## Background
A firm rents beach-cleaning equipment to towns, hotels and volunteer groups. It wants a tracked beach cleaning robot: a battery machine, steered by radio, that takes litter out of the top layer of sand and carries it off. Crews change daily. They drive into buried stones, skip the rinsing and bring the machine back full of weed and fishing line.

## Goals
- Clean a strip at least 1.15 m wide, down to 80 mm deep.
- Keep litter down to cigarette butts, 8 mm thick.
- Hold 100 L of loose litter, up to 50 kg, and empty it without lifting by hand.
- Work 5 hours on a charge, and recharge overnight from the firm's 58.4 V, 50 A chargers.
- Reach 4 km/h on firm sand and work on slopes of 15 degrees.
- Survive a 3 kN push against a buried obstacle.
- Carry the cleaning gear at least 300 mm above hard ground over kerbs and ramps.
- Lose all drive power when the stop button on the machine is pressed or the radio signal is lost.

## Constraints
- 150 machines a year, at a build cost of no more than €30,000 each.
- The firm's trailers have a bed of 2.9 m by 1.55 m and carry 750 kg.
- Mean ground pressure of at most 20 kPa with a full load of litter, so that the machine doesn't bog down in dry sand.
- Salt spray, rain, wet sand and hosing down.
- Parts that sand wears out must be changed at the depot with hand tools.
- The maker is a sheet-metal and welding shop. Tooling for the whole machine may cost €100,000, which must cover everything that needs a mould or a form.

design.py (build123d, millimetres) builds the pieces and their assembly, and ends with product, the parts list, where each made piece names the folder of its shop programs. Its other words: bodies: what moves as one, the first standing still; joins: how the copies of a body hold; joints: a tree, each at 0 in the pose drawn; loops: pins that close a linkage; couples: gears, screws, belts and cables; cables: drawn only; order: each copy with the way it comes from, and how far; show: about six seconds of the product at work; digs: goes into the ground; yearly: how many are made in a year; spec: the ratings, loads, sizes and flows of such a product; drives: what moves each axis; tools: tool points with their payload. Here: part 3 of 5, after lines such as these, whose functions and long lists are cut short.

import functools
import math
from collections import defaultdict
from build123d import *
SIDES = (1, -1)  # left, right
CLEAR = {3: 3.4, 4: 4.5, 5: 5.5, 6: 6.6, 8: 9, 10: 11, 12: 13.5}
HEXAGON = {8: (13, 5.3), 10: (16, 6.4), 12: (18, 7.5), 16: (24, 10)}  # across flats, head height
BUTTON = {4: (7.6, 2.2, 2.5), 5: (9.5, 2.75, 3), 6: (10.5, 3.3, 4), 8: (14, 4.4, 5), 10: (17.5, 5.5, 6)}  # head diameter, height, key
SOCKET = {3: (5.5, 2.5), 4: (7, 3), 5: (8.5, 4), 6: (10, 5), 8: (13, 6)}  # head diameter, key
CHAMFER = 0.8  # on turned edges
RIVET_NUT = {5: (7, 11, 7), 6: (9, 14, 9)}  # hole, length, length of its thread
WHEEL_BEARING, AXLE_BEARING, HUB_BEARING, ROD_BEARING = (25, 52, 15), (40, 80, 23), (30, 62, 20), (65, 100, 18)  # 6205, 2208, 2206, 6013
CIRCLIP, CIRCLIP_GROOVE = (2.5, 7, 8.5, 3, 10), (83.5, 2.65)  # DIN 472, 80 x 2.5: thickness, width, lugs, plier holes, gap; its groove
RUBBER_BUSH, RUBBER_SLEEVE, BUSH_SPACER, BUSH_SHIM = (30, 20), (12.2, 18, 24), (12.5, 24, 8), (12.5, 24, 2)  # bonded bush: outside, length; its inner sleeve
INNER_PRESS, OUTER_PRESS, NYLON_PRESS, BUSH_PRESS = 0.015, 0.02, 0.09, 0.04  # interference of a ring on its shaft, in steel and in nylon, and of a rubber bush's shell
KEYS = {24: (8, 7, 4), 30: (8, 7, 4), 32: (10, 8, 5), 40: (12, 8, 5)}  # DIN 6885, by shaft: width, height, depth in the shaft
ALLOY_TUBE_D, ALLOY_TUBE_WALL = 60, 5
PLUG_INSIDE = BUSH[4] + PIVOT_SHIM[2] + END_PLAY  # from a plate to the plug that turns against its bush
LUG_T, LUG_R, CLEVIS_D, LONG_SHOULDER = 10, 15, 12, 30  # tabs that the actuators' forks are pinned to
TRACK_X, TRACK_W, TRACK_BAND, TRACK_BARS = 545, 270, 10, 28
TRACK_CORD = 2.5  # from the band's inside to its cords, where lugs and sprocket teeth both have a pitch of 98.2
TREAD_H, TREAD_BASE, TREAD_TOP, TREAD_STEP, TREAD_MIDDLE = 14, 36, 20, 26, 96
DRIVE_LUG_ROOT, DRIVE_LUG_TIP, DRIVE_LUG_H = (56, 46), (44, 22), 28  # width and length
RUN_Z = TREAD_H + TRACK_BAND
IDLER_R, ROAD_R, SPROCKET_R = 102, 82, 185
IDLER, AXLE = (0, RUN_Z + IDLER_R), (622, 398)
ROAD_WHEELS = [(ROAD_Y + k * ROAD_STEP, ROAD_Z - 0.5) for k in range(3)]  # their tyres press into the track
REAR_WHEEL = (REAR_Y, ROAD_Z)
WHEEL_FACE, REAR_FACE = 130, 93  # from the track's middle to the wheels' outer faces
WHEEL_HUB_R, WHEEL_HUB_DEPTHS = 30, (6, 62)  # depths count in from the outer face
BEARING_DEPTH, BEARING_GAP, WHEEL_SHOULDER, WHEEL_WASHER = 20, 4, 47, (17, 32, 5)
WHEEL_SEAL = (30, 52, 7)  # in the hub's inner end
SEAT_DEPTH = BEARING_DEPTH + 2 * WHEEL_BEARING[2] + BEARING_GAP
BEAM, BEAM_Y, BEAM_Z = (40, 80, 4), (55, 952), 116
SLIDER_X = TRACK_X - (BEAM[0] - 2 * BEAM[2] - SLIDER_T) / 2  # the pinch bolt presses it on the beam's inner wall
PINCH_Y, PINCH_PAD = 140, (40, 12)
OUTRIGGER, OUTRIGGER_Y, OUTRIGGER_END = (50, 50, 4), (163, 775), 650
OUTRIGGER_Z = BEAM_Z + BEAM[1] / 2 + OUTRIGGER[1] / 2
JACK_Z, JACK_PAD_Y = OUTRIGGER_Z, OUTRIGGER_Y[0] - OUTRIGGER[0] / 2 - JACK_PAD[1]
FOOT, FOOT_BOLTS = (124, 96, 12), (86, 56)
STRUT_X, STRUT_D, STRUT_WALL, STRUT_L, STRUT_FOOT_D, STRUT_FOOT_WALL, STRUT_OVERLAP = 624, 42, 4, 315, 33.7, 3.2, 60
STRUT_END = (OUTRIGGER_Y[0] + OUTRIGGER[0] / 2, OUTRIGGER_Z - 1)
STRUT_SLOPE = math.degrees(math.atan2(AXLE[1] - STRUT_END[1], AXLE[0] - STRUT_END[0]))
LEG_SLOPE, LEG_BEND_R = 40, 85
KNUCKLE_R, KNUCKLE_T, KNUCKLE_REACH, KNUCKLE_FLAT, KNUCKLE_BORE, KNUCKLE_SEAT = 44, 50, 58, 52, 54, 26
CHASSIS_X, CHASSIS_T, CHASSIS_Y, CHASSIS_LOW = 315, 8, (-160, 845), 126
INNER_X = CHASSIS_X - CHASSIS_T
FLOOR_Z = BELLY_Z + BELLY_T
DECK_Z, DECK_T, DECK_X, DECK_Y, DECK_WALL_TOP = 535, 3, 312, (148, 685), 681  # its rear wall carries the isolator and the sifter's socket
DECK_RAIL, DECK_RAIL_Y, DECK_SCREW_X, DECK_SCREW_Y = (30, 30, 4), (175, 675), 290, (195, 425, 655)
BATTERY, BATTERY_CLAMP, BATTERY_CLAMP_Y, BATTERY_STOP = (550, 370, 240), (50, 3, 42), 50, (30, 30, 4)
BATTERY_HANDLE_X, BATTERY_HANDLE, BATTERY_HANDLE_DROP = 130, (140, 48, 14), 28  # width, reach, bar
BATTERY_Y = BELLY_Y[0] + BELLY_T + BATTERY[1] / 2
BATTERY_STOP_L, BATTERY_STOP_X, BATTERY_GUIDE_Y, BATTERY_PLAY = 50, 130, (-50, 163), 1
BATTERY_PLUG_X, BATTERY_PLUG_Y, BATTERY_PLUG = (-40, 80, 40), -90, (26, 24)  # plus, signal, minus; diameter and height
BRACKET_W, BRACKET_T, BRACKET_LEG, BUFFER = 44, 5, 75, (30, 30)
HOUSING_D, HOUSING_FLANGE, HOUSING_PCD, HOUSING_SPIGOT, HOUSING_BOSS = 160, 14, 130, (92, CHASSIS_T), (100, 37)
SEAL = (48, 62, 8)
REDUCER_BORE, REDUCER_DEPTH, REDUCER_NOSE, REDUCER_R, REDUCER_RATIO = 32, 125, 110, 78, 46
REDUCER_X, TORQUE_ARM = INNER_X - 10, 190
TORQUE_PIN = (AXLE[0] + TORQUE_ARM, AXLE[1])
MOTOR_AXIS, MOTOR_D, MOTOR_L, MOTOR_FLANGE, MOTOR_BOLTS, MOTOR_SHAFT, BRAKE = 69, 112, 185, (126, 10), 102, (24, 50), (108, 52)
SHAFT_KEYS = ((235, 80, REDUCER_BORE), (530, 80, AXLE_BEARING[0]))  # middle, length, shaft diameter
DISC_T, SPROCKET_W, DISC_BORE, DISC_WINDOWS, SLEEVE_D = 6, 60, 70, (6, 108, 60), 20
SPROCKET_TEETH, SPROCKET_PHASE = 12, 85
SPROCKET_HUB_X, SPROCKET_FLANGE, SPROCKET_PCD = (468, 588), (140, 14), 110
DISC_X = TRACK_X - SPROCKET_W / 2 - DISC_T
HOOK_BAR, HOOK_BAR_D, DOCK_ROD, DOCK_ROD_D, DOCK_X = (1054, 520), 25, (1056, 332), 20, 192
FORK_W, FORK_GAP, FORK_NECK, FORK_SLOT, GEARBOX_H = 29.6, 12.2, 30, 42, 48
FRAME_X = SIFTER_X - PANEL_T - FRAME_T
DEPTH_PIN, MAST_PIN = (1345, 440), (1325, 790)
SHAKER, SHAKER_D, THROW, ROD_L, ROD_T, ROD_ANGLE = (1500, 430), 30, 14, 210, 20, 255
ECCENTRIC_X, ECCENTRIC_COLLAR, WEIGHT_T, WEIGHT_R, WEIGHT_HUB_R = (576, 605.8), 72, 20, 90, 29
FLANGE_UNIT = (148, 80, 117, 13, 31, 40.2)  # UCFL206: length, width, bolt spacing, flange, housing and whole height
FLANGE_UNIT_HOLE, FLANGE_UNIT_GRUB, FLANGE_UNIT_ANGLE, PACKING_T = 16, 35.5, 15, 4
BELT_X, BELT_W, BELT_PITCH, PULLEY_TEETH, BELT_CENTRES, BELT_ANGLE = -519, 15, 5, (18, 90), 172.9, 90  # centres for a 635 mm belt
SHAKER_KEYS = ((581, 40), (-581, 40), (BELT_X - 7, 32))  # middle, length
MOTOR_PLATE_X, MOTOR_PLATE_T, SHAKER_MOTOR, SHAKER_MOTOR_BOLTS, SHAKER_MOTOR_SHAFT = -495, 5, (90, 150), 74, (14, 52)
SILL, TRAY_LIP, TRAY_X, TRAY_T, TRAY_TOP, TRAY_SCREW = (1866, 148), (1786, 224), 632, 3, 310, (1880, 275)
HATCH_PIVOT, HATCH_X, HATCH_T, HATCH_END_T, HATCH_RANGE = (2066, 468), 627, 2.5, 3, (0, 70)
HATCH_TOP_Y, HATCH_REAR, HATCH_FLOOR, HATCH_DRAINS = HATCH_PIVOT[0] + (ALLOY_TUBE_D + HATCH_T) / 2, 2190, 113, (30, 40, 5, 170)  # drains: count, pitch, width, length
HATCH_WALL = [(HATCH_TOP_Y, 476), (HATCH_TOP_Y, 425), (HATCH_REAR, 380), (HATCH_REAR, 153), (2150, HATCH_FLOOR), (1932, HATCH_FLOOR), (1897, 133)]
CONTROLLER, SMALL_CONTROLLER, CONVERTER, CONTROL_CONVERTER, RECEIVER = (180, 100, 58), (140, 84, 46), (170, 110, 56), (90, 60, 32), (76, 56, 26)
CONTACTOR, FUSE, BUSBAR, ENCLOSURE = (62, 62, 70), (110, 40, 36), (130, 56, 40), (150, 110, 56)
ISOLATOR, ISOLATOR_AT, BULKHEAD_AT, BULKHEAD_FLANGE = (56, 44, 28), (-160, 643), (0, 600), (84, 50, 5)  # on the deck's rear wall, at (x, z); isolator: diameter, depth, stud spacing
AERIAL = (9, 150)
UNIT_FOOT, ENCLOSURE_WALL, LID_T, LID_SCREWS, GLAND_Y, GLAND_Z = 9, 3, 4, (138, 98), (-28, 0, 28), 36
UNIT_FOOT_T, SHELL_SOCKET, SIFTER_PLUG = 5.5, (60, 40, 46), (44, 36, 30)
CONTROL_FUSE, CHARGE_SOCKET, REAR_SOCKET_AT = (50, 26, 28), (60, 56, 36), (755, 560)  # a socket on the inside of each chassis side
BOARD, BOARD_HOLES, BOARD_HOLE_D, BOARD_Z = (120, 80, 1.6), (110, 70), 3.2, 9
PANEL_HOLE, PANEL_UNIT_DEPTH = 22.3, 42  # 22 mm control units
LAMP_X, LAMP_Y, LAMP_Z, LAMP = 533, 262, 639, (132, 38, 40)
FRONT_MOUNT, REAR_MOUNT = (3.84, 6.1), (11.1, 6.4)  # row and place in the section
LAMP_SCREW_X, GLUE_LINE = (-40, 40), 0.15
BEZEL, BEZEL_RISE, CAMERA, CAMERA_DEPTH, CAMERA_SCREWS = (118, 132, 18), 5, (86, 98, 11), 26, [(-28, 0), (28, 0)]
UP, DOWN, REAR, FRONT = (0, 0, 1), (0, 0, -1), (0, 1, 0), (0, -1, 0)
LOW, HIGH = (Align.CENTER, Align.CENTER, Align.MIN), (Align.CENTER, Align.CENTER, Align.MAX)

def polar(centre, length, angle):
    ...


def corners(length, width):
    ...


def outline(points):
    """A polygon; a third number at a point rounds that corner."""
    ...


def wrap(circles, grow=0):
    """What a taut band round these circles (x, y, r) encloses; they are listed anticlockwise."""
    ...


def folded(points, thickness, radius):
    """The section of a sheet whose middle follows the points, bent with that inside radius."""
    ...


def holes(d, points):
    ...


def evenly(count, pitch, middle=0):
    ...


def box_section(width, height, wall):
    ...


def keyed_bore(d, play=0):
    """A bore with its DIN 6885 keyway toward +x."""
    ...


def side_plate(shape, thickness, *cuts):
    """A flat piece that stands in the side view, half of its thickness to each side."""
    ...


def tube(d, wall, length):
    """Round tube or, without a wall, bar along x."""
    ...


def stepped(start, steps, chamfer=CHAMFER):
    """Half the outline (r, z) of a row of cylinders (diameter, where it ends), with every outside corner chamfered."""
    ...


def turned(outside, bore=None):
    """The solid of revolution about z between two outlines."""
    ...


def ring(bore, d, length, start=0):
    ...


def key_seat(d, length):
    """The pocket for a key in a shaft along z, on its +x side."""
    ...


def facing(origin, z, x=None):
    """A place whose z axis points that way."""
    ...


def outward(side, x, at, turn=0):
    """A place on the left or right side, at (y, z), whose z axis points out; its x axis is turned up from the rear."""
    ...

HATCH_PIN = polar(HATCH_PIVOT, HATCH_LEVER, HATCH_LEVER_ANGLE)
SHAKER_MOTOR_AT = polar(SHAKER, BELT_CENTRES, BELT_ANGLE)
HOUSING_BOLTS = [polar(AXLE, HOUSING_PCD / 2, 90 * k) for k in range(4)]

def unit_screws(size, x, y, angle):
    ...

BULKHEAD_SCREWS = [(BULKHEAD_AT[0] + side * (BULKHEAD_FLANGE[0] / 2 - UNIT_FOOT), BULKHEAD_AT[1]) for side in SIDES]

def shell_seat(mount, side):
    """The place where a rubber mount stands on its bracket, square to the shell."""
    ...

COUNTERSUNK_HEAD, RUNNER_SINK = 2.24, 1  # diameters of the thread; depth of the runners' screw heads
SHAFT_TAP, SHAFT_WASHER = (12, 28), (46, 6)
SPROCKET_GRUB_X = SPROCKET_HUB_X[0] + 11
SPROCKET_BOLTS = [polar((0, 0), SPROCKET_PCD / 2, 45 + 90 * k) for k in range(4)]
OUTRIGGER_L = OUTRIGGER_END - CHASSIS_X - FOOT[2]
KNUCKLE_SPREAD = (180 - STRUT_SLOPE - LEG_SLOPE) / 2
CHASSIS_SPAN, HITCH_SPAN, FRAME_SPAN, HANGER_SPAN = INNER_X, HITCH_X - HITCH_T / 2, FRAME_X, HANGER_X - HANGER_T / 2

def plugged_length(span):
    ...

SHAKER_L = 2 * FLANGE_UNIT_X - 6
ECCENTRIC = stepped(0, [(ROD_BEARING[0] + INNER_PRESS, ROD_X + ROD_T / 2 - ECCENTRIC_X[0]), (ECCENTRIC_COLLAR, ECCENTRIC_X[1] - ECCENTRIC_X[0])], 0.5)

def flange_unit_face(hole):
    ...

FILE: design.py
def make_packing_plate():
    """Lies under a bearing unit; drawn out, it leaves the gap that a new belt goes through."""
    with BuildPart() as plate:
        extrude(flange_unit_face(CLEAR[12]), amount=PACKING_T)
    return plate.part


def make_shaker_shaft():
    with BuildPart() as shaft:
        Cylinder(SHAKER_D / 2, SHAKER_L)
        for middle, length in SHAKER_KEYS:
            add(Pos(0, 0, middle) * key_seat(SHAKER_D, length), mode=Mode.SUBTRACT)
    return shaft.part


def make_eccentric():
    """Turned about z; its bore lies THROW toward -x, with the keyway on the thick side."""
    with BuildPart() as eccentric:
        add(turned(ECCENTRIC))
        with BuildSketch():
            with Locations((-THROW, 0)):
                add(keyed_bore(SHAKER_D))
        extrude(amount=ECCENTRIC[-1][1], mode=Mode.SUBTRACT)
        with Locations(facing((-THROW, 0, 0), DOWN)):  # lead-in for the shaft
            CounterSinkHole(SHAKER_D / 2, SHAKER_D / 2 + CHAMFER, 2, 90)
    return eccentric.part


def make_counterweight():
    with BuildPart() as weight:
        with BuildSketch():
            Circle(WEIGHT_R)
            add(outline([(0, 0), polar((0, 0), 2 * WEIGHT_R, 110), polar((0, 0), 2 * WEIGHT_R, 180), polar((0, 0), 2 * WEIGHT_R, 250)]), mode=Mode.INTERSECT)
            Circle(WEIGHT_HUB_R)
            add(keyed_bore(SHAKER_D, 0.3), mode=Mode.SUBTRACT)
        extrude(amount=WEIGHT_T)
        with Locations(facing((0, 0, WEIGHT_T / 2), (1, 0, 0))):
            Cylinder(3, WEIGHT_R, align=LOW, mode=Mode.SUBTRACT)
    return weight.part


# ---- Tray and hatch
TRAY_SLOPE = math.degrees(math.atan2(TRAY_LIP[1] - SILL[1], TRAY_LIP[0] - SILL[0]))
TRAY_SPACER = (CLEAR[5], 16, FRAME_X - TRAY_X - TRAY_T)


def make_sill_tube():
    return tube(ALLOY_TUBE_D, ALLOY_TUBE_WALL, plugged_length(FRAME_SPAN))


def make_tray_wall():
    """It stands on the sill and reaches up under the chute; y runs out from the sill's axis."""
    with BuildPart() as wall:
        with Locations((0, ALLOY_TUBE_D / 2)):
            Box(2 * TRAY_X, math.dist(SILL, TRAY_LIP) - ALLOY_TUBE_D / 2, TRAY_T, align=(Align.CENTER, Align.MIN, Align.CENTER))
    return wall.part


def make_tray_end():
    y, z = SILL
    shape = outline([(TRAY_LIP[0] - 16, TRAY_TOP, 10), (TRAY_LIP[0] - 16, TRAY_LIP[1] + 6, 10), (y - 28, z - 36, 25), (y + 46, z - 36, 20), (y + 46, TRAY_TOP, 10)])
    return side_plate(shape, TRAY_T, holes(ALLOY_TUBE_D + 0.3, [SILL]), holes(CLEAR[5], [TRAY_SCREW]))


def make_hatch_tube():
    return tube(ALLOY_TUBE_D, ALLOY_TUBE_WALL, plugged_length(HANGER_SPAN))


def make_hatch_wall():
    """Its front edge turns up behind the sill, so that it can't scoop sand."""
    count, pitch, width, length = HATCH_DRAINS
    with BuildPart() as wall:
        add(side_plate(folded(HATCH_WALL, HATCH_T, 4), 2 * HATCH_X))
        with BuildSketch(Plane.XY.offset(HATCH_FLOOR)):
            with Locations((0, (HATCH_WALL[-2][0] + HATCH_WALL[-3][0]) / 2)), GridLocations(pitch, 0, count, 1):
                SlotOverall(length, width, rotation=90)
        extrude(amount=HATCH_T, both=True, mode=Mode.SUBTRACT)
        with BuildSketch(Plane.XZ.offset(-HATCH_TOP_Y)):  # room for the lever
            with Locations((0, HATCH_WALL[0][1])):
                Rectangle(3 * LUG_T, 80)
        extrude(amount=HATCH_T, both=True, mode=Mode.SUBTRACT)
    return wall.part


def make_hatch_end():
    y, z = HATCH_PIVOT
    front, rear, floor = SILL[0] + 34, HATCH_REAR + 3, HATCH_FLOOR - 3
    shape = outline([(front, HATCH_WALL[-1][1] - 6, 3), (HATCH_WALL[5][0] - 1, floor, 6), (HATCH_WALL[4][0] + 2, floor, 6), (rear, HATCH_WALL[3][1] - 1, 6), (rear, HATCH_WALL[2][1] + 2, 6),
                     (y + 38, HATCH_WALL[1][1] + 1, 6), (y + 38, z + 38, 34), (y - 20, z + 38, 30), (front, TRAY_TOP, 20)])
    return side_plate(shape, HATCH_END_T, holes(ALLOY_TUBE_D + 0.3, [HATCH_PIVOT]))


def make_hatch_lever():
    return side_plate(wrap([(*HATCH_PIVOT, 42), (*HATCH_PIN, LUG_R)]), LUG_T, holes(ALLOY_TUBE_D + 0.3, [HATCH_PIVOT]), holes(CLEVIS_D + 0.2, [HATCH_PIN]))


# ---- Circuit boards, bare
def bare_board():
    with BuildPart() as board:
        with BuildSketch():
            Rectangle(*BOARD[:2])
            add(holes(BOARD_HOLE_D, corners(*BOARD_HOLES)), mode=Mode.SUBTRACT)
        extrude(amount=BOARD[2])
    return board.part


def make_main_board():
    return bare_board()


def make_actuator_board():
    return bare_board()


# ---- Bought: fasteners, bearings and seals
def hexagon(d, height):
    with BuildPart() as part:
        with BuildSketch():
            RegularPolygon(HEXAGON[d][0] / 2, 6, major_radius=False)
        extrude(amount=height)
        flat = HEXAGON[d][0] / 2
        add(turned([(flat * 1.2, 0), (flat * 1.2, height - flat * 0.12), (flat, height)]), mode=Mode.INTERSECT)
    return part.part


def shank(d, length):
    return [(d / 2 - 0.6, -length), (d / 2, 0.6 - length), (d / 2, 0)]


def keyed(head, top, key, depth):
    """A screw with a hexagon socket in its top."""
    with BuildPart() as screw:
        add(head)
        with BuildSketch(Plane.XY.offset(top)):
            RegularPolygon(key / 2, 6, major_radius=False)
        extrude(amount=-depth, mode=Mode.SUBTRACT)
    return screw.part


def make_bolt(d, length):
    with BuildPart() as bolt:
        add(turned(shank(d, length)))
        add(hexagon(d, HEXAGON[d][1]))
    return bolt.part


def make_button_screw(d, length):
    head, height, key = BUTTON[d]
    return keyed(turned([*shank(d, length), (head / 2, 0), (head / 2, 0.15 * height), (0.38 * head, 0.7 * height, head / 4), (0.2 * head + 0.2, height)]), height, key, height / 2)


def make_cap_screw(d, length):
    head, key = SOCKET[d]
    return keyed(turned([*shank(d, length), (head / 2, 0), (head / 2, d)]), d, key, d / 2)


def make_countersunk_screw(d, length):
    return keyed(turned([*shank(d, length)[:2], (d / 2, (1 - COUNTERSUNK_HEAD) * d / 2), (COUNTERSUNK_HEAD * d / 2, 0)]), 0, BUTTON[d][2], d / 3)


def make_set_screw(d, length):
    return keyed(turned(shank(d, length)), 0, d / 2, d / 3)


def make_shoulder_screw(size, length):
    d, thread, tip, head, height = size
    return keyed(turned([*shank(thread, tip), (d / 2 - 0.02, 0), (d / 2 - 0.02, length), (head / 2, length), (head / 2, length + height)]), length + height, d / 2, 5)


def make_rivet_nut(d):
    """Its knurled body lies flush in the sheet, below z = 0."""
    hole, length, threaded = RIVET_NUT[d]
    return turned([(hole / 2 - 0.4, -length), (hole / 2, 0.6 - length), (hole / 2, 0)], [(d / 2, -length), (d / 2, threaded - length), (d / 2 + 0.2, threaded - length), (d / 2 + 0.2, 0)])


def make_nut(d, heights, insert=True):
    body, whole = heights[d]
    with BuildPart() as nut:
        add(hexagon(d, body))
        if insert:
            add(turned([(0.47 * HEXAGON[d][0], body), (0.4 * HEXAGON[d][0], whole)]))
        Hole(d / 2)
    return nut.part


def make_dowel(d, length):
    return turned(stepped(0, [(d + 0.012, length)], 1))


def make_key(d, length):
    """It lies in a shaft along z, on the +x side."""
    width, height, depth = KEYS[d]
    with BuildPart() as key:
        with BuildSketch(Plane.YZ.offset(d / 2 - depth)):
            SlotOverall(length, width, rotation=90)
        extrude(amount=height)
    return key.part


def bearing_split(bore, outside):
    return bore + 0.32 * (outside - bore)


def make_inner_ring(bore, outside, width):
    return ring(bore, bearing_split(bore, outside), width)


def make_outer_ring(bore, outside, width):
    return ring(bearing_split(bore, outside) + 0.6, outside, width)


def make_hub_ring(outer):
    bore, outside, width = HUB_BEARING
    r, half = bearing_split(bore, outside) / 2 + 0.3 * outer, 4 + 0.1 * outer
    race = [(r, 0), (r, width / 2 - half), (r + 5, width / 2 - half), (r + 5, width / 2 + half), (r, width / 2 + half), (r, width)]
    return turned([(outside / 2, 0), (outside / 2, width)], race) if outer else turned(race, [(bore / 2, 0), (bore / 2, width)])


def make_bush(bore, outside, length, flange, lip):
    """The flange seats on z = 0; the body goes down."""
    return turned([(outside / 2 - 0.2, lip - length), (outside / 2 + 0.03, lip - length + 0.6), (outside / 2 + 0.03, 0), (flange / 2, 0), (flange / 2, lip)], [(bore / 2 + 0.02, lip - length), (bore / 2 + 0.02, lip)])


def make_seal(bore, outside, width):
    skin, lip = outside / 2 + 0.15, bore / 2 - 0.3  # as moulded: both press on their seats
    return turned([(skin, 0), (skin, width)], [(outside / 2 - 2, 0), (outside / 2 - 2, width - 2), (bore / 2 + 2, width - 2), (bore / 2 + 2, 1.5), (lip, 1.5), (lip, width)])


def make_circlip():
    (thickness, width, lug, hole, gap), outer = CIRCLIP, CIRCLIP_GROOVE[0] / 2
    eyes = [(side * (gap / 2 + lug / 2), lug / 2 + 1 - outer) for side in SIDES]
    with BuildPart() as clip:
        with BuildSketch():
            Circle(outer)
            add(holes(2 * outer - 1.6 * width, [(0, -0.2 * width)]), mode=Mode.SUBTRACT)
            add(holes(lug + 1, eyes))
            Circle(outer, mode=Mode.INTERSECT)
            Rectangle(gap, 2 * outer, align=(Align.CENTER, Align.MAX), mode=Mode.SUBTRACT)
            add(holes(hole, eyes), mode=Mode.SUBTRACT)
        extrude(amount=-thickness)
    return clip.part


def bush_bond(length, gap=0):
    """The face on which the rubber is bonded to its inner sleeve, with a collar in the middle."""
    r, half = RUBBER_SLEEVE[1] / 2 + gap, 4 + gap
    return [(r, -length / 2), (r, -half), (r + 2, -half), (r + 2, half), (r, half), (r, length / 2)]


def make_rubber_bush():
    """Rubber bonded in a steel shell; it twists on its inner sleeve, and nothing slides."""
    d, length = RUBBER_BUSH
    return turned(stepped(-length / 2, [(d + BUSH_PRESS, length / 2)], 0.5), bush_bond(length, 0.04))


def make_rubber_bush_sleeve():
    bore, _, length = RUBBER_SLEEVE
    return turned(bush_bond(length), [(bore / 2, -length / 2), (bore / 2, length / 2)])


def make_flange_unit_housing():
    _, width, _, flange, height, _ = FLANGE_UNIT
    with BuildPart() as housing:
        extrude(flange_unit_face(FLANGE_UNIT_HOLE), amount=flange)
        Cylinder(width / 2 - 1, height, align=LOW)
        Hole(20.15)
    return housing.part


def make_flange_unit_ring():
    with BuildPart() as part:
        add(ring(SHAKER_D, 39.7, 38.1, FLANGE_UNIT[5] - 38.1))
        with Locations(facing((0, 0, FLANGE_UNIT_GRUB), (1, 0, 0))):
            Cylinder(3, SHAKER_D, align=LOW, mode=Mode.SUBTRACT)
    return part.part


def make_dock_clip():
    """A spring cotter: its straight leg lies along x through the dock rod, and its bowed leg lies round it."""
    r = DOCK_ROD_D / 2 + 1.5
    with BuildPart() as clip:
        with BuildLine() as path:
            Line((24, 0), (-26, 0))
            ThreePointArc((-26, 0), (-33, 7), (-26, 14))
            FilletPolyline((-26, 14), (-22, 14), (-13, 6), (-4, r), (4, r), (13, 6), (24, 14), radius=4)
        with BuildSketch(Plane.YZ.offset(24)):
            Circle(1.5)
        sweep(path=path.line)
    return clip.part


def make_buffer():
    with BuildPart() as buffer:
        Cylinder(BUFFER[0] / 2, BUFFER[1], align=LOW)
        with Locations((0, 0, 6), (0, 0, BUFFER[1] - 6)):
            Cylinder(4, 12, mode=Mode.SUBTRACT)
    return buffer.part


def make_end_plug():
    width, height, wall = OUTRIGGER
    with BuildPart() as plug:
        with BuildSketch():
            RectangleRounded(width, height, 1.5 * wall)
        extrude(amount=4)
        chamfer(plug.faces().sort_by(Axis.Z)[-1].edges(), 2)
        with BuildSketch():
            add(box_section(width - 2 * wall, height - 2 * wall, 2))
        extrude(amount=-14)
    return plug.part


# ---- Bought: track and drives
TRACK_WHEELS = [(*IDLER, IDLER_R), (*REAR_WHEEL, ROAD_R), (*AXLE, SPROCKET_R)]


def make_track():
    """An endless corded band with stepped tread bars outside and a row of drive lugs inside."""
    cord = wrap(TRACK_WHEELS, TRACK_CORD).wire()
    first = cord.param_at_point((*polar(AXLE, SPROCKET_R + TRACK_CORD, SPROCKET_PHASE), 0))

    def blocks(shift, root, tip, height):
        """Blocks that stand out from the band by height."""
        skin, faces = TRACK_BAND - TRACK_CORD, []
        for k in range(TRACK_BARS):
            at = (first + k / TRACK_BARS + shift / cord.length) % 1
            point, along = cord.position_at(at), cord.tangent_at(at)
            out, rise = Vector(along.Y, -along.X), skin + height
            faces.append(outline([tuple(point + along * u + out * v)[:2] for u, v in
                                  ((-root / 2, skin - TRACK_BAND / 2), (root / 2, skin - TRACK_BAND / 2), (root / 2, skin), (tip / 2, rise), (-tip / 2, rise), (-root / 2, skin))]))
        return faces

    rows = [(blocks(0, TREAD_BASE, TREAD_TOP, TREAD_H), way * TREAD_MIDDLE / 2, way * TRACK_W / 2) for way in SIDES]
    rows += [(blocks(TREAD_STEP / 2, TREAD_BASE + TREAD_STEP, TREAD_TOP + TREAD_STEP, TREAD_H), way * (TREAD_MIDDLE / 2 - 14), way * TREAD_MIDDLE / 2) for way in SIDES]
    rows += [(blocks(TREAD_STEP, TREAD_BASE, TREAD_TOP, TREAD_H), 14 - TREAD_MIDDLE / 2, TREAD_MIDDLE / 2 - 14)]
    with BuildPart() as lug:  # its root lies on z = 0 and its flanks lean, so that the guides centre it
        with BuildSketch():
            Rectangle(*DRIVE_LUG_ROOT)
        with BuildSketch(Plane.XY.offset(DRIVE_LUG_H)):
            Rectangle(*DRIVE_LUG_TIP)
        loft()
        Box(*DRIVE_LUG_ROOT, TRACK_BAND / 2, align=HIGH)
    seats = []
    for k in range(TRACK_BARS):
        point, along = (place((first + k / TRACK_BARS) % 1) for place in (cord.position_at, cord.tangent_at))
        seats.append(facing((0, point.X, point.Y), (0, -along.Y, along.X), (1, 0, 0)) * Pos(0, 0, TRACK_CORD))
    with BuildPart() as track:
        add(side_plate(wrap(TRACK_WHEELS, TRACK_BAND), TRACK_W, wrap(TRACK_WHEELS)))
        for faces, start, end in rows:
            with BuildSketch(Plane.YZ.offset(start)):
                add(faces)
                add(wrap(TRACK_WHEELS, RUN_Z), mode=Mode.INTERSECT)
            extrude(amount=end - start)
        with Locations(*seats):
            add(lug.part)
    return track.part


REDUCER_NOSE_PLANE = Plane((-REDUCER_NOSE, 0, -MOTOR_AXIS), x_dir=(0, 1, 0), z_dir=(1, 0, 0))


def make_reducer_housing():
    """Its outer face lies on z = 0, the motor on its nose toward -x, and the eye of its torque arm toward +x."""
    with BuildPart() as housing:
        add(turned([(REDUCER_R - 8, -REDUCER_DEPTH + 2), (REDUCER_R, 10 - REDUCER_DEPTH), (REDUCER_R, -8), (REDUCER_R - 8, 0)]))
        with BuildSketch(REDUCER_NOSE_PLANE):
            RectangleRounded(MOTOR_FLANGE[0], MOTOR_FLANGE[0], 12)
            add(holes(8, corners(MOTOR_BOLTS, MOTOR_BOLTS)), mode=Mode.SUBTRACT)
        extrude(amount=14)
        with BuildSketch(REDUCER_NOSE_PLANE):
            Circle(50)
        extrude(amount=REDUCER_NOSE - 20)
        extrude(wrap([(0, 0, 50), (TORQUE_ARM, 0, 20)]), amount=-8)
        with Locations((TORQUE_ARM, 0)):
            Cylinder(21, RUBBER_BUSH[1], align=HIGH)
            Hole(RUBBER_BUSH[0] / 2)
        add(turned([(25.2, -REDUCER_DEPTH), (25.2, -112), (65, -112), (65, -26), (25.2, -26), (25.2, 0)]), mode=Mode.SUBTRACT)  # gear room
        add(REDUCER_NOSE_PLANE * turned([(17.7, 0), (17.7, 6), (20.2, 6), (20.2, 30), (17.7, 30), (17.7, 50)]), mode=Mode.SUBTRACT)
    return housing.part

def make_reducer_output():
    """The shaft's end bolt draws its nose against the axle bearing."""
    nose = CHASSIS_X - REDUCER_X
    with BuildPart() as output:
        add(turned([(25, -REDUCER_DEPTH), (25, -111.8), (63, -111.8), (63, -MOTOR_AXIS - 21), (25, -MOTOR_AXIS - 21), (25, -40), (30, -40), (30, -26.2), (25, -26.2), (25, nose)]))
        with BuildSketch(Plane.XY.offset(-REDUCER_DEPTH)):
            add(keyed_bore(REDUCER_BORE))
        extrude(amount=REDUCER_DEPTH + nose, mode=Mode.SUBTRACT)
    return output.part


def make_reducer_input():
    """Along z from the nose's face, with a keyed bore for the motor's shaft."""
    with BuildPart() as pinion:
        add(turned([(17.5, 1), (17.5, 6.2), (20, 6.2), (20, 29.8), (17.5, 29.8), (17.5, 54), (20, 54), (20, REDUCER_NOSE - 36)]))
        with BuildSketch():
            add(keyed_bore(MOTOR_SHAFT[0]))
        extrude(amount=MOTOR_SHAFT[1] + 2, mode=Mode.SUBTRACT)
    return pinion.part


def finned_motor(d, length, flange, thickness, bolts, hole, shaft):
    """A stator housing below z = 0 with a square flange, cooling fins and a terminal box toward +x."""
    with BuildPart() as motor:
        with BuildSketch():
            RectangleRounded(flange, flange, 10)
            add(holes(hole, corners(bolts, bolts)), mode=Mode.SUBTRACT)
        extrude(amount=-thickness)
        Cylinder(d / 2 - 4, length, align=HIGH)
        with BuildSketch(Plane.XY.offset(-thickness - 14)):
            with PolarLocations(d / 2 - 2, 20):
                Rectangle(8, 3)
        extrude(amount=thickness + 20 - length)
        with Locations((d / 2 + 4, 0, -0.62 * length)):
            Box(30, 50, 56)
        add(turned([(shaft / 2 + 0.2, -length), (shaft / 2 + 0.2, 14 - length), (d / 4 + 0.5, 14 - length), (d / 4 + 0.5, -22), (shaft / 2 + 0.2, -22), (shaft / 2 + 0.2, 0)]), mode=Mode.SUBTRACT)
    return motor.part


def rotor_outline(d, length, shaft, tail):
    return [(shaft[0] / 2, -tail), (shaft[0] / 2, 14.5 - length), (d / 4, 14.5 - length), (d / 4, -22.5), (shaft[0] / 2, -22.5), (shaft[0] / 2, shaft[1] - 1), (shaft[0] / 2 - 1, shaft[1])]


def make_motor_stator():
    return finned_motor(MOTOR_D, MOTOR_L, *MOTOR_FLANGE, MOTOR_BOLTS, CLEAR[8], MOTOR_SHAFT[0])


def make_motor_rotor():
    with BuildPart() as rotor:
        add(turned(rotor_outline(MOTOR_D, MOTOR_L, MOTOR_SHAFT, MOTOR_L + 12)))
        add(turned([(38, -MOTOR_L - 12), (38, -MOTOR_L - 4)]))  # brake disc
        add(Pos(0, 0, MOTOR_SHAFT[1] / 2) * key_seat(MOTOR_SHAFT[0], 40), mode=Mode.SUBTRACT)
    return rotor.part


def make_motor_brake():
    d, length = BRAKE
    return turned([(d / 2 - 4, -MOTOR_L), (d / 2, -MOTOR_L - 4), (d / 2, 8 - MOTOR_L - length), (d / 2 - 8, -MOTOR_L - length), (0, -MOTOR_L - length)],
                  [(40, -MOTOR_L), (40, -MOTOR_L - 12.3), (0, -MOTOR_L - 12.3)])


def make_shaker_stator():
    d, length = SHAKER_MOTOR
    return finned_motor(d, length, d + 2, 12, SHAKER_MOTOR_BOLTS, 6, SHAKER_MOTOR_SHAFT[0])


def make_shaker_rotor():
    d, length = SHAKER_MOTOR_SHAFT
    with BuildPart() as rotor:
        add(turned(rotor_outline(*SHAKER_MOTOR, SHAKER_MOTOR_SHAFT, SHAKER_MOTOR[1] - 2)))
        with Locations((d / 2 + 1, 0, length)):  # flat for the pulley's set screw
            Box(4, d, 30, align=HIGH, mode=Mode.SUBTRACT)
    return rotor.part


PULLEY_R = [teeth * BELT_PITCH / (2 * math.pi) - 0.57 for teeth in PULLEY_TEETH]  # over the teeth
PULLEY_HUB_R, PULLEY_SCREW_Z = (15, 27), 16


def pulley(size, bore):
    """The belt runs on z = 0; the hub points along +z and has a set screw toward +x."""
    r, hub, half = PULLEY_R[size], PULLEY_HUB_R[size], BELT_W / 2 + 1
    with BuildPart() as part:
        add(turned([(r + 3, -half - 1.5), (r + 3, -half), (r, -half), (r, half), (r + 3, half), (r + 3, half + 1.5), (hub, half + 1.5), (hub, PULLEY_SCREW_Z + 6)]))
        with BuildSketch():
            with PolarLocations(r - 0.4, PULLEY_TEETH[size]):
                Rectangle(3.2, 3)
        extrude(amount=half, both=True, mode=Mode.SUBTRACT)
        with BuildSketch():
            add(bore)
        extrude(amount=30, both=True, mode=Mode.SUBTRACT)
        with Locations(facing((0, 0, PULLEY_SCREW_Z), (1, 0, 0))):
            Cylinder(3, hub + 1, align=LOW, mode=Mode.SUBTRACT)
    return part.part


def make_small_pulley():
    return pulley(0, holes(SHAKER_MOTOR_SHAFT[0], [(0, 0)]))


def make_large_pulley():
    return pulley(1, keyed_bore(SHAKER_D))


def make_belt():
    pulleys = [(*SHAKER_MOTOR_AT, PULLEY_R[0]), (*SHAKER, PULLEY_R[1])]
    return side_plate(wrap(pulleys, 1.8), BELT_W, wrap(pulleys))


def fork(z, length):
    """A slotted eye with its pin along y at z; its root lies length along z from there."""
    with BuildPart() as part:
        with BuildSketch(Plane.XZ):
            with Locations((0, z)):
                Circle(13)
                with Locations((0, length / 2)):
                    Rectangle(26, abs(length))
                Circle(CLEVIS_D / 2 + 0.1, mode=Mode.SUBTRACT)
        extrude(amount=FORK_W / 2, both=True)
        with Locations((0, 0, z)):
            Box(40, FORK_GAP, 2 * (abs(length) - 4), mode=Mode.SUBTRACT)
    return part.part


def actuator_offset(size):
    return (size[2] + size[4]) / 2 + 3


def make_actuator_housing(size):
    """The rear pin is the origin, the rod points along +z and the motor lies toward -x."""
    shut, _, barrel, rod, motor, can = size
    off, nose = actuator_offset(size), shut - FORK_SLOT - 5
    with BuildPart() as housing:
        add(fork(0, FORK_NECK))
        with BuildSketch(Plane.XY.offset(FORK_NECK)):
            add(wrap([(0, 0, barrel / 2 + 3), (-off, 0, motor / 2 + 3)]))
        extrude(amount=GEARBOX_H)
        add(turned([(barrel / 2, FORK_NECK + 1), (barrel / 2, nose - 14), (barrel / 2 + 1.5, nose - 14), (barrel / 2 + 1.5, nose)]))
        add(Pos(-off, 0, FORK_NECK + GEARBOX_H) * turned([(motor / 2, 0), (motor / 2, can, 5), (6, can), (6, can + 10)]))
        with Locations((0, 0, FORK_NECK + 6)):
            Cylinder(rod / 2 + 0.15, shut, align=LOW, mode=Mode.SUBTRACT)
    return housing.part


def make_actuator_rod(size):
    shut, _, _, rod, *_ = size
    with BuildPart() as part:
        add(turned([(rod / 2, FORK_NECK + 7), (rod / 2, shut - FORK_SLOT - 3)]))
        add(fork(shut, -FORK_SLOT - 4))
    return part.part


# ---- Bought: electrics
def make_battery():
    """Its leads come in sealed, touch-safe plugs; it is pulled out by two handles above the front wall."""
    (width, length, height), (span, reach, bar) = BATTERY, BATTERY_HANDLE
    with BuildPart() as battery:
        Box(width, length, height, align=LOW)
        fillet(battery.edges(), 10)
        with Locations(*[(x, BATTERY_PLUG_Y - BATTERY_Y, height) for x in BATTERY_PLUG_X]):
            Cylinder(BATTERY_PLUG[0] / 2, BATTERY_PLUG[1], align=LOW)
        with BuildSketch(Plane.XY.offset(height - BATTERY_HANDLE_DROP)):
            with Locations(*[(side * BATTERY_HANDLE_X, -length / 2) for side in SIDES]):
                RectangleRounded(span, 2 * reach, 20)
                RectangleRounded(span - 2 * bar, 2 * (reach - bar), 8, mode=Mode.SUBTRACT)
        extrude(amount=bar)
    return battery.part


def footed(size, height=None, radius=6):
    """A case along x with a foot at each end."""
    length, width, full = size
    with BuildPart() as case:
        with BuildSketch():
            RectangleRounded(length + 4 * UNIT_FOOT, 26, 5)
            add(holes(CLEAR[5], unit_screws(size, 0, 0, 0)), mode=Mode.SUBTRACT)
        extrude(amount=UNIT_FOOT_T)
        with BuildSketch():
            RectangleRounded(length, width, radius)
        extrude(amount=height or full)
    return case.part


def terminals(size, count):
    """Studs on a unit's top, in a row across its -x end."""
    return [(14 - size[0] / 2, y) for y in evenly(count, (size[1] - 10) / count)]


def make_finned_unit(size, studs):
    """A controller or converter: a finned case with a row of terminal studs."""
    length, width, height = size
    with BuildPart() as unit:
        add(footed(size, height - 12))
        with BuildSketch(Plane.XY.offset(height - 12)):
            with Locations((14, 0)), GridLocations(0, 10, 1, width // 10):
                Rectangle(length - 40, 3)
            add(holes(10, terminals(size, studs)))
        extrude(amount=12)
    return unit.part


def make_studded_unit(size, studs, radius=6, rows=1):
    """Fuse holder, contactor or distribution block: a case with rows of studs along it."""
    with BuildPart() as unit:
        add(footed(size, size[2] - 12, radius))
        with BuildSketch(Plane.XY.offset(size[2] - 12)):
            add(holes(10, stud_rows(size, studs, rows)))
        extrude(amount=12)
    return unit.part


def stud_rows(size, count, rows=1):
    return [(x, y) for y in evenly(rows, 28) for x in evenly(count, (size[0] - 26) / (count - 1))]


def make_isolator():
    """It bears on z = 0 behind the wall, with its studs below and its key above."""
    d, depth, spacing = ISOLATOR
    with BuildPart() as isolator:
        add(turned([(d / 2 - 3, -depth), (d / 2, 3 - depth), (d / 2, 0), (11, 0), (11, 16), (8, 16), (8, 22)]))
        with Locations(*[(side * spacing / 2, 0, -depth) for side in SIDES]):
            Cylinder(5, 12, align=HIGH)
        with BuildSketch(Plane.XZ):
            with Locations((0, 34)):
                RectangleRounded(20, 30, 6)
        extrude(amount=3, both=True)
    return isolator.part


def make_receiver():
    with BuildPart() as receiver:
        add(footed(RECEIVER))
        with Locations((RECEIVER[0] / 2 - 12, 0, RECEIVER[2])):
            Cylinder(AERIAL[0] / 2, AERIAL[1], align=LOW)
    return receiver.part


ENCLOSURE_H = ENCLOSURE[2] - LID_T
GLAND_ENDS = {"Deck enclosure": (-1, 1), "Sifter enclosure": (-1,)}


def plug_nose(grip=0):
    """It goes down from z = 0; its cut corner keys it."""
    with BuildPart() as nose:
        with BuildSketch():
            add(outline([(-14, -10), (14, -10), (14, 5), (9, 10), (-14, 10)]))
            offset(amount=grip, kind=Kind.INTERSECTION)
        extrude(amount=-18)
    return nose.part


SHELL_SOCKET_MOUTH = facing((SHELL_SOCKET[0] / 2, 0, SHELL_SOCKET[2] - SIFTER_PLUG[2] / 2 - 1), (1, 0, 0), REAR)
BULKHEAD_MOUTH, BULKHEAD_DEPTH = 20, 26


def make_shell_socket():
    with BuildPart() as socket:
        add(footed(SHELL_SOCKET))
        add(SHELL_SOCKET_MOUTH * plug_nose(), mode=Mode.SUBTRACT)
    return socket.part


def make_sifter_socket():
    """Its flange lies on z = 0."""
    with BuildPart() as socket:
        with BuildSketch():
            RectangleRounded(*BULKHEAD_FLANGE[:2], 8)
            add(holes(CLEAR[5], [(x - BULKHEAD_AT[0], 0) for x, _ in BULKHEAD_SCREWS]), mode=Mode.SUBTRACT)
        extrude(amount=BULKHEAD_FLANGE[2])
        with BuildSketch(Plane.XY.offset(-BULKHEAD_DEPTH)):
            RectangleRounded(SIFTER_PLUG[1] + 8, SIFTER_PLUG[2] + 6, 4)
        extrude(amount=BULKHEAD_DEPTH + BULKHEAD_MOUTH)
        add(Pos(0, 0, BULKHEAD_MOUTH) * plug_nose(), mode=Mode.SUBTRACT)
    return socket.part


def make_plug():
    """It sits on z = 0, and the seal round its nose grips."""
    with BuildPart() as plug:
        with BuildSketch():
            RectangleRounded(*SIFTER_PLUG[1:], 6)
        extrude(amount=SIFTER_PLUG[0], taper=4)
        add(plug_nose(0.03))
    return plug.part


def make_charge_socket():
    """Its mouth looks along +x, under a sprung lid."""
    with BuildPart() as socket:
        add(footed(CHARGE_SOCKET))
        with BuildSketch(Plane.YZ.offset(CHARGE_SOCKET[0] / 2)):
            with Locations((0, CHARGE_SOCKET[2] - 11)):
                RectangleRounded(CHARGE_SOCKET[1] - 12, 20, 4)
        extrude(amount=3)
    return socket.part


def gland_seats(ends):
    return [facing((end * ENCLOSURE[0] / 2, y, GLAND_Z), (end, 0, 0)) for end in ends for y in GLAND_Y]


def make_enclosure(ends):
    length, width, _ = ENCLOSURE
    with BuildPart() as box:
        add(footed(ENCLOSURE, ENCLOSURE_H))
        with BuildSketch(Plane.XY.offset(ENCLOSURE_WALL)):
            Rectangle(length - 2 * ENCLOSURE_WALL, width - 2 * ENCLOSURE_WALL)
            add(holes(13, corners(*LID_SCREWS)), mode=Mode.SUBTRACT)
        extrude(amount=ENCLOSURE_H, mode=Mode.SUBTRACT)
        with Locations(*corners(*BOARD_HOLES)):
            Cylinder(3.5, BOARD_Z, align=LOW)
        with Locations(*[(x, y, BOARD_Z) for x, y in corners(*BOARD_HOLES)]):
            Cylinder(1.5, 7, align=HIGH, mode=Mode.SUBTRACT)
        with Locations(*[(x, y, ENCLOSURE_H) for x, y in corners(*LID_SCREWS)]):
            Cylinder(2, 12, align=HIGH, mode=Mode.SUBTRACT)
        with Locations(*gland_seats(ends)):
            Cylinder(10, ENCLOSURE_WALL, align=HIGH, mode=Mode.SUBTRACT)
    return box.part


def make_enclosure_lid():
    with BuildPart() as lid:
        with BuildSketch():
            RectangleRounded(*ENCLOSURE[:2], 6)
            add(holes(CLEAR[4], corners(*LID_SCREWS)), mode=Mode.SUBTRACT)
        extrude(amount=LID_T)
    return lid.part


def make_gland():
    return turned([(10, -8), (10, 0), (12.5, 0), (12.5, 5), (11, 5), (11, 16), (8.5, 20)], [(6.5, -8), (6.5, 20)])


def make_grommet(size, plate):
    """The plate's top is z = 0."""
    bore, hole, flange, lip = (d / 2 for d in size)
    return turned([(hole - 1, -plate - 3), (lip, -plate), (hole, -plate), (hole, 0), (flange, 0), (flange, 3)], [(bore, -plate - 3), (bore, 3)])


def panel_unit(top, stem=22):
    """A unit whose collar seats on z = 0, with a threaded stem below."""
    return turned([(stem / 2 - 1.5, -PANEL_UNIT_DEPTH), (stem / 2 - 1.5, -16), (stem / 2, -16), (stem / 2, 0), *top])


def make_panel_nut(d):
    with BuildPart() as nut:
        with BuildSketch():
            RegularPolygon(d / 2 + 3, 6, major_radius=False)
            Circle(d / 2, mode=Mode.SUBTRACT)
        extrude(amount=-6)
    return nut.part


def make_beacon_base():
    return panel_unit([(36, 0), (36, 4), (34, 6), (34, 17)])


def make_beacon_lens():
    return turned([(33, 17), (26, 63, 7), (0, 63)], [(31, 17), (24.3, 61, 5), (0, 61)])


def make_stop_body():
    return panel_unit([(23, 0), (23, 9), (20, 13), (12, 13), (12, 17)])


def make_stop_head():
    return turned([(15, 17), (23.5, 21), (23.5, 29, 3), (10, 33), (0, 33)], [(0, 17)])


def make_key_switch():
    with BuildPart() as switch:
        add(panel_unit([(29, 0), (29, 5), (27, 7), (26, 21, 3)]))
        with BuildSketch(Plane.XZ):  # the key's bow
            with Locations((0, 26)):
                RectangleRounded(18, 22, 6)
        extrude(amount=1.5, both=True)
    return switch.part


def make_light_switch():
    return panel_unit([(15, 0), (15, 7, 2), (9, 8), (9, 11)], 16)


def make_light_bar_housing():
    """It shines along +z; its back lies on z = 0."""
    width, depth, height = LAMP
    with BuildPart() as housing:
        with BuildSketch():
            RectangleRounded(width, height, 8)
        extrude(amount=depth)
        fillet(housing.faces().sort_by(Axis.Z)[-1].edges(), 2)
        with BuildSketch(Plane.XY.offset(depth)):
            RectangleRounded(width - 16, height - 15, 3)
        extrude(amount=-8, mode=Mode.SUBTRACT)
        with Locations(*[(x, 3) for x in LAMP_SCREW_X]):
            Cylinder(2.5, 10, align=LOW, mode=Mode.SUBTRACT)
    return housing.part


def make_light_bar_lens():
    width, depth, height = LAMP
    with BuildPart() as lens:
        with BuildSketch(Plane.XY.offset(depth - 8)):
            RectangleRounded(width - 16, height - 15, 3)
        extrude(amount=6)
        with GridLocations((width - 18) / 6, 0, 6, 1):  # a cup for each diode
            add(turned([(3, depth - 6), (8.5, depth - 2)]), mode=Mode.SUBTRACT)
    return lens.part


def make_camera():
    """Its back lies on z = 0."""
    with BuildPart() as camera:
        with BuildSketch():
            RectangleRounded(*CAMERA)
        extrude(amount=CAMERA_DEPTH - 2)
        add(turned([(26, CAMERA_DEPTH - 2), (24, CAMERA_DEPTH + 4)]))
        with Locations(*CAMERA_SCREWS):
            Cylinder(2, 10, align=LOW, mode=Mode.SUBTRACT)
    return camera.part


def make_camera_dome():
    with BuildPart() as dome:
        with Locations((0, 0, CAMERA_DEPTH - 12)):
            Sphere(27)
        split(bisect_by=Plane.XY.offset(CAMERA_DEPTH + 4))
    return dome.part


# ---- Where each copy stands, what it moves with, how it is joined, and in which order it goes in
# Pivot pins, set screws and all screws without a lock nut are set with thread locker, which has no join of its own here
places, bodies, joins, joints, loops, couples = defaultdict(list), defaultdict(list, chassis=[]), [], [], [], []
leads, digs = {}, []  # where each actuator's cable leaves it; the copies that work in the sand
HANDS = {1: "left", -1: "right"}


def sideways(side):
    return side, 0, 0


def toward(angle, length=1):
    """A direction or a move in the side view."""
    return 0, *polar((0, 0), length, angle)


def copy_of(piece, place, body):
    places[piece].append(place)
    bodies[body].append(f"{piece}-{len(places[piece])}")
    return bodies[body][-1]


def join(kind, copy, *others):
    joins.extend([copy, other, kind] for other in others)


def hinge(name, on, moves, x, at, **words):
    joints.append({"name": name, "type": "hinge", "on": on, "moves": moves, "at": [x, *at], "axis": [1, 0, 0], **words})


def loop(first, second, x, at):
    loops.append({"between": [first, second], "at": [x, *at], "axis": [1, 0, 0]})


class Bench:
    """A run of assembly steps. Its copies belong to one body unless another is named."""

    def __init__(self, body):
        self.body, self.steps = body, []

    def step(self, copies, way=None, travel=80, then=(), **words):
        """Seen from its place, a copy backs out that way, and then along any further moves."""
        if then:
            words["path"] = [list(Vector(way) * travel), *map(list, then)]
        elif way:
            words.update({"from": list(way), "travel": travel})
        self.steps.append({"put": copies, **words})

    def put(self, piece, place, way=None, travel=80, body=None, **words):
        return self.put_all(piece, [place], way, travel, body, **words)[0]

    def put_all(self, piece, where, way=None, travel=80, body=None, **words):
        copies = [copy_of(piece, place, body or self.body) for place in where]
        self.step(copies, way, travel, **words)
        return copies

    def put_unit(self, parts, place, way=None, travel=80, **words):
        """The parts (piece, body) of one bought unit."""
        copies = [copy_of(piece, place, body or self.body) for piece, body in parts]
        self.step(copies, way, travel, **words)
        return copies

    def screws(self, piece, points, way, body=None, then=()):
        """Screws whose heads bear at these points and look that way."""
        return self.put_all(piece, [facing(point, way) for point in points], way, int(piece.split("x")[-1]) + 5, body, then=then)

    def side_screws(self, piece, side, x, points, inside=False, body=None, then=()):
        return self.screws(piece, [(side * x, *at) for at in points], sideways(-side if inside else side), body, then)

    def rivet_nuts(self, host, d, points, way):
        join("crimp", host, *self.put_all(f"Rivet nut M{d}", [facing(point, way) for point in points], way, 20))

    def fit(self, name, group, way=None, travel=80, **words):
        self.steps.append({"group": name, "steps": group.steps})
        self.step(["@" + name], way, travel, **words)

    def plugs(self, pipe, span, at, piece="Tube plug"):
        for side in SIDES:
            join("weld", pipe, self.put(piece, outward(side, span - PLUG_INSIDE, at), sideways(side), 50))

    def bushes(self, plates, span, points):
        for side, plate in zip(SIDES, plates):
            join("press", plate, *self.put_all("Pivot bush", [facing((side * span, *at), sideways(-side)) for at in points], sideways(-side), 20))

    def pivot_pins(self, span, at, body, shims_from=REAR):
        for side in SIDES:
            self.put("Pivot shim", outward(side, span - PLUG_INSIDE, at), shims_from, 60, body)
            self.put("Pivot pin", outward(side, span - PLUG_INSIDE, at), sideways(side), 65, body)

    def rubber_bush(self, host, place, way, sleeve_body):
        bush, _ = self.put_unit([("Rubber bush", None), ("Rubber bush sleeve", sleeve_body)], place, way, 30)
        join("press", host, bush)

    def bearing(self, name, place, way, inner, outer, travel=70):
        return self.put_unit([(f"{name} inner ring", inner), (f"{name} outer ring", outer)], place, way, travel)


def fit_actuator(bench, name, kind, size, x, base, tip, on, works, motor_side, path):
    """A screw actuator between a pin on one body and a pin on another; motor_side is the angle from its axis to its motor."""
    slope = math.degrees(math.atan2(tip[1] - base[1], tip[0] - base[0]))
    out = math.dist(base, tip) - size[0]
    place = facing((x, *base), toward(slope), toward(slope - motor_side))
    case, rod = copy_of(f"{kind} housing", place, f"{name} case"), copy_of(f"{kind} rod", place * Pos(0, 0, out), f"{name} rod")
    bench.step([case, rod], path=[list(move) for move in path])
    side = 1 if x >= 0 else -1
    for at, body in ((base, f"{name} case"), (tip, f"{name} rod")):
        seat = facing((x + side * LONG_SHOULDER / 2, *at), sideways(-side))
        bench.put("Shoulder screw 12x30", seat, sideways(-side), 60, body, then=[(0, 0, 400)] if at == DEPTH_PIN else ())
        bench.put("Lock nut M10", seat * Rot(X=180), sideways(side), 22, body, then=[(side * 20, 0, 0), (0, 0, 400)] if at == DEPTH_PIN else ())
    leads[name] = place * Pos(-actuator_offset(size), 0, FORK_NECK + GEARBOX_H + size[5] + 10)
    hinge(f"{name} swing", on, f"{name} case", x, base, range=[-10, 10])
    joints.append({"name": f"{name} stroke", "type": "slide", "on": f"{name} case", "moves": f"{name} rod", "at": [x, *base], "axis": list(toward(slope)), "range": [-out, size[1] - out]})
    loop(f"{name} rod", works, x, tip)
    return [case, rod]


def weld_chassis():
    bench = Bench("chassis")
    pan = bench.put("Belly pan", Pos())
    stops = [Pos(side * BATTERY_STOP_X, BATTERY_Y + BATTERY[1] / 2, FLOOR_Z) for side in SIDES]
    stops += [Pos(side * (BATTERY[0] / 2 + BATTERY_PLAY), y, FLOOR_Z) * Rot(Z=-90 * side) for side in SIDES for y in BATTERY_GUIDE_Y]
    join("weld", pan, *bench.put_all("Battery stop", stops, UP, 250))
    plates, rails = [], []
    for side in SIDES:
        plates.append(bench.put("Chassis side", Pos(side * (CHASSIS_X - CHASSIS_T / 2)), sideways(side)))
        rail = bench.put("Deck rail", facing((side * INNER_X, sum(DECK_RAIL_Y) / 2, DECK_Z), DOWN, (0, -side, 0)), sideways(-side))
        brackets = [bench.put(f"{end} shell bracket", Location(shell_seat(mount, side)), sideways(side)) for end, mount in (("Front", FRONT_MOUNT), ("Rear", REAR_MOUNT))]
        join("weld", plates[-1], pan, rail, *brackets)
        rails.append(rail)
    join("weld", bench.put("Cross tube", Pos(0, OUTRIGGER_Y[1], OUTRIGGER_Z), UP, 500), *plates)
    for side, rail in zip(SIDES, rails):
        bench.rivet_nuts(rail, 6, [(side * DECK_SCREW_X, y, DECK_Z) for y in DECK_SCREW_Y], UP)
    return bench, plates


def weld_lift_arm(body, pipe, piece, x, pivot, eye):
    """Two plates on a tube that turns in the chassis and one that turns in the hitch."""
    bench = Bench(body)
    first = bench.put(pipe, Pos(0, *pivot))
    plates = [bench.put(piece, Pos(side * x), sideways(side), 260) for side in SIDES]
    second = bench.put("Hitch tube", Pos(0, *eye), sideways(1), 400)
    for plate in plates:
        join("weld", plate, first, second)
    bench.plugs(first, CHASSIS_SPAN, pivot)
    bench.plugs(second, HITCH_SPAN, eye)
    return bench


def motor_face(side):
    return facing((side * (REDUCER_X - MOTOR_AXIS), AXLE[0] - REDUCER_NOSE, AXLE[1]), REAR, UP)


def fit_track_drive(bench, side):
    """Axle housing, the shaft with its sprocket, then the reducer. Gives the shaft and the sprocket, and the reducer's input and output."""
    hand, out, back = HANDS[side], sideways(side), sideways(-side)
    body, axis = f"{hand} sprocket", outward(side, 0, AXLE, SPROCKET_PHASE)
    group = Bench("chassis")
    housing = group.put("Axle housing", outward(side, CHASSIS_X, AXLE))
    rings = group.bearing("Axle bearing", outward(side, CHASSIS_X, AXLE), back, body, "chassis")
    join("press", housing, rings[1], group.put("Shaft seal", outward(side, CHASSIS_X + HOUSING_BOSS[1] - SEAL[2], AXLE), out, 20))
    group.put("Axle circlip", outward(side, CHASSIS_X, AXLE), back, 20)
    bench.fit(f"{hand} axle housing", group, out)
    bench.side_screws("Bolt M10x20", side, INNER_X, HOUSING_BOLTS, inside=True)

    group = Bench(body)
    shaft = group.put("Drive shaft", axis)
    join("press", shaft, rings[0])
    for (middle, *_), piece in zip(SHAFT_KEYS, ("Key 10x8x80", "Key 12x8x80")):
        group.put(piece, axis * Pos(0, 0, middle), toward(SPROCKET_PHASE), 20)
    group.put("Sprocket hub", axis, out, 200)
    group.screws("Set screw M8x16", [(side * SPROCKET_GRUB_X, *polar(AXLE, AXLE_BEARING[0] / 2 + 16 - 0.01, SPROCKET_PHASE + 180))], toward(SPROCKET_PHASE + 180))
    group.put("Sprocket disc", axis * Pos(0, 0, DISC_X), out, 170)
    sprocket = group.put("Sprocket", axis * Pos(0, 0, DISC_X + DISC_T), out, 170)
    group.put_all("Sprocket sleeve", [axis * Pos(*at, DISC_X + DISC_T) for at in SPROCKET_BOLTS], out, 170)
    group.put("Sprocket disc", axis * Pos(0, 0, DISC_X + DISC_T + SPROCKET_W), out, 170)
    group.screws("Bolt M12x110", [(axis * Pos(*at, DISC_X + 2 * DISC_T + SPROCKET_W)).position for at in SPROCKET_BOLTS], out)
    group.put_all("Lock nut M12", [axis * Pos(*at, DISC_X - SPROCKET_FLANGE[1]) * Rot(X=180) for at in SPROCKET_BOLTS], back, 40)
    bench.fit(f"{hand} drive shaft", group, out, 200)

    group, eye = Bench("chassis"), REDUCER_X - RUBBER_BUSH[1] / 2
    case = copy_of("Reducer housing", outward(side, REDUCER_X, AXLE), "chassis")
    gears = [copy_of("Reducer input", motor_face(side), f"{hand} rotor"), copy_of("Reducer output", outward(side, REDUCER_X, AXLE, SPROCKET_PHASE), body)]
    group.step([case, *gears])
    group.rubber_bush(case, outward(side, eye, TORQUE_PIN), out, None)
    bench.fit(f"{hand} reducer", group, back, 150, then=[(0, 0, 450)])
    bench.put("Shaft washer", facing((side * (REDUCER_X - REDUCER_DEPTH), *AXLE), back), back, 20, body)
    bench.side_screws("Bolt M12x30", side, REDUCER_X - REDUCER_DEPTH - SHAFT_WASHER[1], [AXLE], inside=True, body=body)
    bench.put("Bush spacer", facing((side * INNER_X, *TORQUE_PIN), back), REAR, 60)
    bench.side_screws("Bolt M12x55", side, CHASSIS_X, [TORQUE_PIN])
    bench.put("Thin lock nut M12", facing((side * (eye - RUBBER_SLEEVE[2] / 2), *TORQUE_PIN), back), back, 25)
    hinge(f"{hand} track", "chassis", body, side * TRACK_X, AXLE)
    return (shaft, sprocket), gears


def weld_track_frame(side):
    bench, out, x = Bench("chassis"), sideways(side), side * TRACK_X
    beam = bench.put("Wheel beam", Pos(x))
    join("weld", beam, *bench.put_all("Spindle", [outward(side, TRACK_X, at) for at in ROAD_WHEELS], out, 170), bench.put("Rear spindle", outward(side, TRACK_X, REAR_WHEEL), out, 130))
    join("weld", beam, bench.put("Pinch pad", Pos(x + side * (BEAM[0] + PINCH_PAD[1]) / 2, PINCH_Y, BEAM_Z), out))
    arms = bench.put_all("Outrigger", [facing((side * (OUTRIGGER_END - OUTRIGGER_L / 2), y, OUTRIGGER_Z), up, out) for y, up in zip(OUTRIGGER_Y, (REAR, UP))], UP)
    join("weld", bench.put("Jack pad", Pos(side * SLIDER_X, JACK_PAD_Y, BEAM_Z + BEAM[1] / 2), UP), beam, arms[0])
    for arm, y in zip(arms, OUTRIGGER_Y):
        join("weld", arm, beam, bench.put("Outrigger foot", Pos(side * (CHASSIS_X + FOOT[2] / 2), y, OUTRIGGER_Z), sideways(-side)))
    leg = bench.put("Leg", Pos(side * STRUT_X), UP)
    knuckle = bench.put("Knuckle", outward(side, STRUT_X + KNUCKLE_T / 2, AXLE, -LEG_SLOPE - KNUCKLE_SPREAD), out)
    along = Rot(X=STRUT_SLOPE) * facing((0, 0, 0), (1, 0, 0), REAR)
    group = Bench("chassis")
    strut = group.put("Strut", Pos(side * STRUT_X, *polar(AXLE, -KNUCKLE_REACH - STRUT_L / 2, STRUT_SLOPE)) * along)
    foot = group.put("Strut foot", Pos(side * STRUT_X, *STRUT_END) * along, toward(STRUT_SLOPE + 180))
    bench.fit(f"{HANDS[side]} strut", group, out)
    join("weld", strut, foot, knuckle)
    join("weld", leg, knuckle, arms[1])
    join("weld", foot, arms[0])
    return bench


def fit_wheels(bench, side, way):
    """The five wheels on one side of a wheel beam. Gives each one's joint and tyre."""
    out, back, rolling, faces = sideways(way), sideways(-way), [], []
    for k, at in enumerate([IDLER, *ROAD_WHEELS, REAR_WHEEL]):
        name = f"{HANDS[side]} {'outer' if way == side else 'inner'} wheel {k + 1}"
        face = facing((side * TRACK_X + way * (REAR_FACE if at == REAR_WHEEL else WHEEL_FACE), *at), out, REAR)
        group = Bench(name)
        hub = group.put("Idler" if at == IDLER else "Road wheel", face)
        rubber = group.put("Idler tyre" if at == IDLER else "Road tyre", face, out, 60)
        inner = group.bearing("Wheel bearing", face * Pos(0, 0, -SEAT_DEPTH), back, "chassis", name, 25)
        group.put("Bearing spacer", face * Pos(0, 0, WHEEL_BEARING[2] - SEAT_DEPTH), out, 55, "chassis")
        outer = group.bearing("Wheel bearing", face * Pos(0, 0, -BEARING_DEPTH - WHEEL_BEARING[2]), out, "chassis", name, 50)
        join("press", hub, inner[1], outer[1], group.put("Wheel seal", face * Pos(0, 0, WHEEL_SEAL[2] - WHEEL_HUB_DEPTHS[1]) * Rot(X=180), back, 20))
        join("glue", hub, rubber)
        bench.fit(name, group, out, 75)
        hinge(name, "chassis", name, face.position.X, at)
        rolling.append((name, rubber))
        faces.append((face, name, hub))
    bench.put_all("Washer M16", [face * Pos(0, 0, -BEARING_DEPTH) for face, *_ in faces], out, 35)
    bench.put_all("Lock nut M16", [face * Pos(0, 0, WHEEL_WASHER[2] - BEARING_DEPTH) for face, *_ in faces], out, 35)
    caps = [copy_of("Wheel cap", face, name) for face, name, _ in faces]
    bench.step(caps, out, 25)
    for cap, (*_, hub) in zip(caps, faces):
        join("snap", hub, cap)
    return rolling
